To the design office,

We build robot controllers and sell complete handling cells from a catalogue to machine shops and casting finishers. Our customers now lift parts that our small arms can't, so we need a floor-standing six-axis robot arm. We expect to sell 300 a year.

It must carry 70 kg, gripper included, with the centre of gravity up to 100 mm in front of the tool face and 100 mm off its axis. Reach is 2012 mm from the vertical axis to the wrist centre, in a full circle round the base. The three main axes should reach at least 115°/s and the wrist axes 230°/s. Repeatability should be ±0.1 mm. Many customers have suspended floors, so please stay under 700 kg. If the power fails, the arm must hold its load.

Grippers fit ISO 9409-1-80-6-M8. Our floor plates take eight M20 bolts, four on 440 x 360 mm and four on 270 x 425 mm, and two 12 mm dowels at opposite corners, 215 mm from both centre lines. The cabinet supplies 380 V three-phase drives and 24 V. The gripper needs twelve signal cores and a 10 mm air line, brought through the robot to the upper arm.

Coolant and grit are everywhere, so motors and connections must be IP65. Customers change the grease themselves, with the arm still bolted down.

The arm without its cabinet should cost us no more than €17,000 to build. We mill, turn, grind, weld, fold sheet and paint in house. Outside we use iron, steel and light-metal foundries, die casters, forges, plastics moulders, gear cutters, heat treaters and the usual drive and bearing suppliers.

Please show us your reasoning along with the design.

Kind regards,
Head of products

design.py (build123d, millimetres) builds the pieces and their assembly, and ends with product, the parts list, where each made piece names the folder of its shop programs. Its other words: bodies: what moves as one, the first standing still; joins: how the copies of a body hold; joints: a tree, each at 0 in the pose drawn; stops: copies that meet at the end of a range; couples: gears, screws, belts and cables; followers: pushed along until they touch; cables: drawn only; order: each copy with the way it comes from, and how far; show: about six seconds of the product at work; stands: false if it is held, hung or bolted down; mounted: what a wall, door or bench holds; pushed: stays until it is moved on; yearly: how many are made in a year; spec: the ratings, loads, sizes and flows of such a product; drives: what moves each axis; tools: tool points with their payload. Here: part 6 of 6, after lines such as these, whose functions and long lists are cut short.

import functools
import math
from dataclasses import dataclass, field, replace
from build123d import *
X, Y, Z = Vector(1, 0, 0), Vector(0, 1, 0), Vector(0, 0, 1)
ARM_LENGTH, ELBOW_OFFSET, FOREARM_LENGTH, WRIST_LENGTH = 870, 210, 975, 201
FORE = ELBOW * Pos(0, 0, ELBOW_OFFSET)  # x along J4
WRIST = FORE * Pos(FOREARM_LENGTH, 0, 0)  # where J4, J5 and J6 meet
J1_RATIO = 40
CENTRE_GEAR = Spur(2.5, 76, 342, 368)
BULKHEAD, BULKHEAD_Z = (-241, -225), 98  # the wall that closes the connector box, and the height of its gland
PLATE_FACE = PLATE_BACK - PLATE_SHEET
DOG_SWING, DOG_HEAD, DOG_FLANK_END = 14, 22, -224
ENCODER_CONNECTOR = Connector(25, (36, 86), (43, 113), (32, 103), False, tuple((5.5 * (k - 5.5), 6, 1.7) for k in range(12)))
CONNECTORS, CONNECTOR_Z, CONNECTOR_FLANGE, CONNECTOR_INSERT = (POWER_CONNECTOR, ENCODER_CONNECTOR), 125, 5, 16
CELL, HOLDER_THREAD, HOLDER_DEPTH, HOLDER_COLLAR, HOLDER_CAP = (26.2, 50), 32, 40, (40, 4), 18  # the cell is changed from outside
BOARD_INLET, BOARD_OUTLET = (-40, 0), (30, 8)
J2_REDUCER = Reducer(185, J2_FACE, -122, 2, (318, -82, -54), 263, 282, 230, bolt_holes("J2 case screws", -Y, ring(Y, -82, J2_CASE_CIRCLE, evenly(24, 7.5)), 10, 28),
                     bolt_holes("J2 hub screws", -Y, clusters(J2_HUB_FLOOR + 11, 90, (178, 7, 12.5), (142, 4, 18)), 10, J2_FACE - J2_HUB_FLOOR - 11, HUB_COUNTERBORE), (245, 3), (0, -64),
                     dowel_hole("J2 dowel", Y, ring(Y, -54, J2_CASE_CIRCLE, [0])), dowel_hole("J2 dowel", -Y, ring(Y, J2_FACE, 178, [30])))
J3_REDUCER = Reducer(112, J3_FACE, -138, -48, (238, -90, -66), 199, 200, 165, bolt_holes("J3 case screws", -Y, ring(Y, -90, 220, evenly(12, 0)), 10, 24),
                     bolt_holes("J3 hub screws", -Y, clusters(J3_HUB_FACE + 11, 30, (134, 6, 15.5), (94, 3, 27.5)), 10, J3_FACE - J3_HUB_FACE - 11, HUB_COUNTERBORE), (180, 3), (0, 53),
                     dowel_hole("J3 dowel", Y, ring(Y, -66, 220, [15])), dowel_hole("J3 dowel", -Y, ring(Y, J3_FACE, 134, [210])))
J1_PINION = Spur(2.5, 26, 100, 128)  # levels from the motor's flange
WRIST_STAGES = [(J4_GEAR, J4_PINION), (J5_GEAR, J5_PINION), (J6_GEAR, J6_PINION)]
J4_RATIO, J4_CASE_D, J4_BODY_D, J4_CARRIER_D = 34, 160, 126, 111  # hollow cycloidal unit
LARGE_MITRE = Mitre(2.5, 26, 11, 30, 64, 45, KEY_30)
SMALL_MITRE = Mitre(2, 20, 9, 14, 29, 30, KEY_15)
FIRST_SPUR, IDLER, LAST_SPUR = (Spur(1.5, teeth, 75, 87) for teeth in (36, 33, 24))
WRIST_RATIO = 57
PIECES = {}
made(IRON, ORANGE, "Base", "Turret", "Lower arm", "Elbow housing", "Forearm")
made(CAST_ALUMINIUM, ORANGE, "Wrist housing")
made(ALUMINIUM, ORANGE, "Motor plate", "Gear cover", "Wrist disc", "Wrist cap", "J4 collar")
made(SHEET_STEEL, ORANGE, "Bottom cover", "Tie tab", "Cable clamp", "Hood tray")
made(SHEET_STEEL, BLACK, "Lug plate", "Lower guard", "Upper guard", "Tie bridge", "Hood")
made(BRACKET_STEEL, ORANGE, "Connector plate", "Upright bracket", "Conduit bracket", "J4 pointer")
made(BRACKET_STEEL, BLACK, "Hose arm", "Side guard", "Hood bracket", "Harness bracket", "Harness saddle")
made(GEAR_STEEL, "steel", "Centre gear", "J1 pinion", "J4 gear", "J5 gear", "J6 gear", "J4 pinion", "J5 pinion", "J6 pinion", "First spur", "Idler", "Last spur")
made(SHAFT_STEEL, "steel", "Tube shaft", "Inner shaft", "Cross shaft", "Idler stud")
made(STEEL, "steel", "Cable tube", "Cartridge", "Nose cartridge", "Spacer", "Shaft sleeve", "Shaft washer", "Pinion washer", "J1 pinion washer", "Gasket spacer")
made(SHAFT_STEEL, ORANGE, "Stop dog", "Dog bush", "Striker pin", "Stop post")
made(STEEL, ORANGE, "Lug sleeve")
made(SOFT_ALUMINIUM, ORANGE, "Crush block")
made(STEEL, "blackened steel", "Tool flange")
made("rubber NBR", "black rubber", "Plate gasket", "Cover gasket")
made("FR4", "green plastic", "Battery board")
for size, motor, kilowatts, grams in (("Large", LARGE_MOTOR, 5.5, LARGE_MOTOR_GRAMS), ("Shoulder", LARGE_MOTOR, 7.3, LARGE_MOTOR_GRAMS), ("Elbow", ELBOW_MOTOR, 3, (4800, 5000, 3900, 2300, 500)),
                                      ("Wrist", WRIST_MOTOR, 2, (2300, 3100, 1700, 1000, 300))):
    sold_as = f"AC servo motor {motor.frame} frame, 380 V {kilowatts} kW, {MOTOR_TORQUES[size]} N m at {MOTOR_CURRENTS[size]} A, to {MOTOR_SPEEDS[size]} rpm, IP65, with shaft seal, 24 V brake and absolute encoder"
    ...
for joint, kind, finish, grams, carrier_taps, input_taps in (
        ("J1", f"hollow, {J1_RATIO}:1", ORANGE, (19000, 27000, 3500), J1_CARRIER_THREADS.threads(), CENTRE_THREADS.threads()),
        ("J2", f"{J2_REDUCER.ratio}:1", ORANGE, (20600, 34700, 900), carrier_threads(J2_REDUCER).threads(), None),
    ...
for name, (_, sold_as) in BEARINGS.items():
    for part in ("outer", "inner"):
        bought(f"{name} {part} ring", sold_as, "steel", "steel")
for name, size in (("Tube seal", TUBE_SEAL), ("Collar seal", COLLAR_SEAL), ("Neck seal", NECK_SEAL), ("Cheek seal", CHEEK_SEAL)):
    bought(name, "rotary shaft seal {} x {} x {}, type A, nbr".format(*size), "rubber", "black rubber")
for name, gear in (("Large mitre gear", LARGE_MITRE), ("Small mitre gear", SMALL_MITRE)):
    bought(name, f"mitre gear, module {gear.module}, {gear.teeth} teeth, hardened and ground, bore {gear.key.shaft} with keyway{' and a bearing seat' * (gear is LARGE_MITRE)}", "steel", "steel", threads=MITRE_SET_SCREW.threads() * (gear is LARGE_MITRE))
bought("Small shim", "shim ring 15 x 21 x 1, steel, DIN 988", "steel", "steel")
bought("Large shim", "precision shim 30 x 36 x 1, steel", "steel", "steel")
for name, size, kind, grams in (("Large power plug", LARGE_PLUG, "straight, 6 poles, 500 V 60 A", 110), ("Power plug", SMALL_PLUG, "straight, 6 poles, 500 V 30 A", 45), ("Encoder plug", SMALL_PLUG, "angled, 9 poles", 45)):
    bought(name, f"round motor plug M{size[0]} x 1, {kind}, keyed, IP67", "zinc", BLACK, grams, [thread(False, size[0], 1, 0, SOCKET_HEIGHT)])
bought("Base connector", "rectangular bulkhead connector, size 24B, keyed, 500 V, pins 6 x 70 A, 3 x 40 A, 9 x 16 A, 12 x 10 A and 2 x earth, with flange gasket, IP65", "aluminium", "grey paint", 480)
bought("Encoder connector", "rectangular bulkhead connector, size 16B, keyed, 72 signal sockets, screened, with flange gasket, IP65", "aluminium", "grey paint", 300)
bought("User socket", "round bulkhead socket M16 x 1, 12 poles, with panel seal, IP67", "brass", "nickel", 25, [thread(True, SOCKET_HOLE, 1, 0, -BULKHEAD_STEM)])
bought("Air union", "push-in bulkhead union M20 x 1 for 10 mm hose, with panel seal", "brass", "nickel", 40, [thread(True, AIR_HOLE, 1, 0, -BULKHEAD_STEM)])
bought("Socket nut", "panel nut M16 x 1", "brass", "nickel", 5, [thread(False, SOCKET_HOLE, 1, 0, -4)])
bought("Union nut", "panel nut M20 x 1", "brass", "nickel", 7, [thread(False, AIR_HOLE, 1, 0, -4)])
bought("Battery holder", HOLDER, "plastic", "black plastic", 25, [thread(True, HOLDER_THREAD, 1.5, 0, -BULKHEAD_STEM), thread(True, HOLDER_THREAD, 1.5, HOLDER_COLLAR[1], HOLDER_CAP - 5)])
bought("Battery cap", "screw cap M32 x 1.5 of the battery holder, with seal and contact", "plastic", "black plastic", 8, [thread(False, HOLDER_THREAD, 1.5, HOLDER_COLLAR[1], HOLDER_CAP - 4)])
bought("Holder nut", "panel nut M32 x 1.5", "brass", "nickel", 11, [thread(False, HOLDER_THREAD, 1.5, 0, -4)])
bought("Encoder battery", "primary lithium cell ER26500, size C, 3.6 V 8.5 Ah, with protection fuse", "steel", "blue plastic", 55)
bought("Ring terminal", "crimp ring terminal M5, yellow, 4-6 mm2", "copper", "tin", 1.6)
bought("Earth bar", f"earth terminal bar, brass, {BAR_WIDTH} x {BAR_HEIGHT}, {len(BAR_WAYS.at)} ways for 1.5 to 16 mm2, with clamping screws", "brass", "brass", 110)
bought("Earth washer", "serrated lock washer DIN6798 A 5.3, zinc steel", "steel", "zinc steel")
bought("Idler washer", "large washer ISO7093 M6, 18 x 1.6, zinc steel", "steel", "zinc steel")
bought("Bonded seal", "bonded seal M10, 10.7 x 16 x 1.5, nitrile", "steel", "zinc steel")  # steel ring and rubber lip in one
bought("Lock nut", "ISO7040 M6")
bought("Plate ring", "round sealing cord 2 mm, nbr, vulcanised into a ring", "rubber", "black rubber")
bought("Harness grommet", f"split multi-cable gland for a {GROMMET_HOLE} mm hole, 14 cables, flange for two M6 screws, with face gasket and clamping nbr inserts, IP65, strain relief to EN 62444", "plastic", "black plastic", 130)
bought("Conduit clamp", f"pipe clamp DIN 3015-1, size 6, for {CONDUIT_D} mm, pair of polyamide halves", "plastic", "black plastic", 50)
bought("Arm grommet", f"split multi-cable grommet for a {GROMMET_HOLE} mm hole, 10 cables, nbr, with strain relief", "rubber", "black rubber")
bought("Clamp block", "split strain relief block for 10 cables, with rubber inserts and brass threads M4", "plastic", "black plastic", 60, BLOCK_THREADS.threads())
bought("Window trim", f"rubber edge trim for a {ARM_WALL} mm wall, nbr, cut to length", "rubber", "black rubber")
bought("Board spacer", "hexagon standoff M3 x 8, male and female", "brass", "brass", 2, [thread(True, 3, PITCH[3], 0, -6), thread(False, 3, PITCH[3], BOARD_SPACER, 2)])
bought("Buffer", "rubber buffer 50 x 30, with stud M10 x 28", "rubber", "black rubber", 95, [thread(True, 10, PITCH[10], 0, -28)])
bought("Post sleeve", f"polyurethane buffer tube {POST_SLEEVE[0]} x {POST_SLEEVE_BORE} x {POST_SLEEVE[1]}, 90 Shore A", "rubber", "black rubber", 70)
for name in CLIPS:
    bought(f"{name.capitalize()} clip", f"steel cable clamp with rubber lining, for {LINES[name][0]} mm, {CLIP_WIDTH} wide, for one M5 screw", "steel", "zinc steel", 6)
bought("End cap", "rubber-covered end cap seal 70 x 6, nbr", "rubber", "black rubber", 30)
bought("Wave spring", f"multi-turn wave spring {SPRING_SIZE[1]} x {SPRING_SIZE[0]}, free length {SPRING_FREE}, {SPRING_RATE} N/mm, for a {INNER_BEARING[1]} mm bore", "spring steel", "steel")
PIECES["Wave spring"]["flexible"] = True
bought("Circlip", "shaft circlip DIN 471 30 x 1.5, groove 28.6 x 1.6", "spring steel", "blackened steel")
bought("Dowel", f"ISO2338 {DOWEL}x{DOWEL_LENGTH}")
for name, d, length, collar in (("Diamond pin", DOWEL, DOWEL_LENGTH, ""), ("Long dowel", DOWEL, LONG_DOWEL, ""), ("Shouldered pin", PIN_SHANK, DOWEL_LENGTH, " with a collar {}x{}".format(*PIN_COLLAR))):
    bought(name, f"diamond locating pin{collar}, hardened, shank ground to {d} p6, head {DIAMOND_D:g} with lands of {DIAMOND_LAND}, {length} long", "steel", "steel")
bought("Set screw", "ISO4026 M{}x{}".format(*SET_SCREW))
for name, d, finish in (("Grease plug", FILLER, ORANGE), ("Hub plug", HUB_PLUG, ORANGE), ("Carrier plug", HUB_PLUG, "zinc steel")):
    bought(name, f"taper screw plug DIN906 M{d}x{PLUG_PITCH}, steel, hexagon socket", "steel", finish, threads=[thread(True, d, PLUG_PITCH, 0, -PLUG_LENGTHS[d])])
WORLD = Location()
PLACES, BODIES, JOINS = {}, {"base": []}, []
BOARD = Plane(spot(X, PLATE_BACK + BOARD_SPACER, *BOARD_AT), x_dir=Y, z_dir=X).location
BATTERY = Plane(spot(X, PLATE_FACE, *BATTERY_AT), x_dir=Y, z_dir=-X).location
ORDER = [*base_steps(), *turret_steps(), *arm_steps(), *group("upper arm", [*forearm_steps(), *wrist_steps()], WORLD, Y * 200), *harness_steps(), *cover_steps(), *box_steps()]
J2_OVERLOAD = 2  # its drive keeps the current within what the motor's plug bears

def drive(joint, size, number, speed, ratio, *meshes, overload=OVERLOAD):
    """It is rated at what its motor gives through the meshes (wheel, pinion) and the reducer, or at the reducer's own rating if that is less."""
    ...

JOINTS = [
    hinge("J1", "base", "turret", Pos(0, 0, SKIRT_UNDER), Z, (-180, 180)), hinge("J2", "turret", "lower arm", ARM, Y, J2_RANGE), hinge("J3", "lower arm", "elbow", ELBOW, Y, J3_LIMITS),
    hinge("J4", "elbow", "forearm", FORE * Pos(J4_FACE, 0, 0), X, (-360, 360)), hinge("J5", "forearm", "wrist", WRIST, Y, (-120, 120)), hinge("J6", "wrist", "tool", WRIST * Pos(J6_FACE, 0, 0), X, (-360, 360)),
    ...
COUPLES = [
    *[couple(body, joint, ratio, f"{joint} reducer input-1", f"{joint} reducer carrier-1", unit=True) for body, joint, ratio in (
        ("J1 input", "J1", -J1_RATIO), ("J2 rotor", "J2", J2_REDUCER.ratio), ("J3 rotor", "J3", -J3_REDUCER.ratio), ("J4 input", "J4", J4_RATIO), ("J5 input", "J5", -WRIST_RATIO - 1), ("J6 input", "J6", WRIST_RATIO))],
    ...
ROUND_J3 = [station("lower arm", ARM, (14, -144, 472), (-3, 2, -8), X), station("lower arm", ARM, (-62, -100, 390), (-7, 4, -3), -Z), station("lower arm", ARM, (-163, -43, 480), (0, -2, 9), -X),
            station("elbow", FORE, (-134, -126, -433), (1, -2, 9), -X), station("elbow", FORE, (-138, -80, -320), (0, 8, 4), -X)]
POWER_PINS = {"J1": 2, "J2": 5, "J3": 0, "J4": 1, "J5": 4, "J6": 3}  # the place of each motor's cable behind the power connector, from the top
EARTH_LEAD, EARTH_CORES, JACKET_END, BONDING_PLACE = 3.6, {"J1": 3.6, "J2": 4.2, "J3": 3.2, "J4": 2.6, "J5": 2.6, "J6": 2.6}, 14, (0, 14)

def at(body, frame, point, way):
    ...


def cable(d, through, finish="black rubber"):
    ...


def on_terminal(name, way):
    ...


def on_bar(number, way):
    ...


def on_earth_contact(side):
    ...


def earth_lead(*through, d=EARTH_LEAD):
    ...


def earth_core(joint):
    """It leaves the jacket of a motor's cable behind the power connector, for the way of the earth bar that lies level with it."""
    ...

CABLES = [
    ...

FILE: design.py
    *[cable(1.6, [at("base", BATTERY, (0, side * 4, -HOLDER_DEPTH), -Z), at("base", BOARD, (60, side * 2, 50), -X), at("base", BOARD, (-15, side * 2, 34), (-3, 0, -1)),
                  at("base", BOARD, (BOARD_INLET[0] + side * 1.25, BOARD_INLET[1], 8), -Z)], finish) for side, finish in ((-1, "red plastic"), (1, "black plastic"))],
    cable(4, [at("base", BOARD, (*BOARD_OUTLET, 8), Z), at("base", WORLD, (PLATE_FACE + 47, ENCODER_CONNECTOR.y + 1, 73), (0, 1, 8)),
              at("base", WORLD, (PLATE_FACE + CONNECTOR_INSERT, ENCODER_CONNECTOR.y + 10, 94), -X)]),
    earth_lead(on_earth_contact(1), at("base", WORLD, (PLATE_FACE + 48, -76, 178), -Y), at("base", WORLD, (PLATE_FACE + 29, -94, 184), (-4, 0, 1)), on_terminal("plate", -X)),
    earth_lead(on_earth_contact(-1), at("base", WORLD, (PLATE_FACE + 32, -72, 80), -Y), on_bar(1, -Y), d=max(EARTH_CORES.values())), *[earth_core(joint) for joint in POWER_PINS],
    earth_lead(on_bar(0, Y), at("base", WORLD, (PLATE_FACE + 40, -84, 66), X), at("base", WORLD, (BULKHEAD[0] - 34, -75, 112), X), on_terminal("base", -X)),
    earth_lead(on_terminal("arm", X), *[at(*section, (*BONDING_PLACE, 0), Z) for section in ROUND_J3], at("elbow", FORE, (-168, -34, -270), (-1, 2, 6)), on_terminal("elbow", -X)),
]

product = {
    "name": "Six-axis industrial robot, 70 kg payload, 2012 mm reach",
    "yearly": 300,
    "pieces": PIECES,
    "bodies": BODIES,
    "joins": JOINS,
    "joints": JOINTS,
    "couples": COUPLES,
    "followers": [{"joint": "dog", "between": ["Stop dog-1", "Striker pin-1"], "pushed": True}],
    "stops": [{"joint": "dog", "at": side * DOG_SWING, "between": ["Stop dog-1", f"Crush block-{number}"]} for number, side in ((1, 1), (2, -1))],
    "drives": [drive("J1", "Large", 1, 154, J1_RATIO, (CENTRE_GEAR, J1_PINION)), drive("J2", "Shoulder", 1, 131, J2_REDUCER.ratio, overload=J2_OVERLOAD), drive("J3", "Elbow", 1, 160, J3_REDUCER.ratio),
               drive("J4", "Wrist", 1, 286, J4_RATIO, WRIST_STAGES[0]), {**drive("J5", "Wrist", 2, 257, WRIST_RATIO, WRIST_STAGES[1], (LARGE_MITRE, LARGE_MITRE)), "with": "J4"},
               {**drive("J6", "Wrist", 3, 395, WRIST_RATIO, WRIST_STAGES[2], (IDLER, FIRST_SPUR), (LAST_SPUR, IDLER), *[(SMALL_MITRE, SMALL_MITRE)] * 2), "with": "J5"}],  # and with J4
    "tools": [{"on": "Tool flange-1", "at": list((WRIST * Pos(WRIST_LENGTH, 0, 0)).position), "payload_kg": 70}],
    "cables": CABLES,
    "order": ORDER,
    "show": [{"move": {"J1": -50, "J2": 55, "J3": 5, "J5": 58}, "seconds": 1.4}, {"move": {"J2": 72, "J3": 8, "J5": 38, "J6": 90}, "seconds": 0.7},
             {"move": {"J2": 35, "J3": -10, "J5": 90}, "seconds": 0.7}, {"move": {"J1": 130, "J2": 50, "J3": -25, "J4": 180, "J5": -40, "J6": -180}, "seconds": 1.8},
             {"move": {"J1": 0, "J2": 0, "J3": 0, "J4": 0, "J5": 0, "J6": 0}, "seconds": 1.6}],
    "stands": False,
    "mounted": ["Base-1"],
    "spec": {"grams": 630000, "volts": 380, "ip": 65, "mates": [["Tool flange-1", "PCD 80"]]},  # IP65 is that of the connector box, the plugs and the motors
}
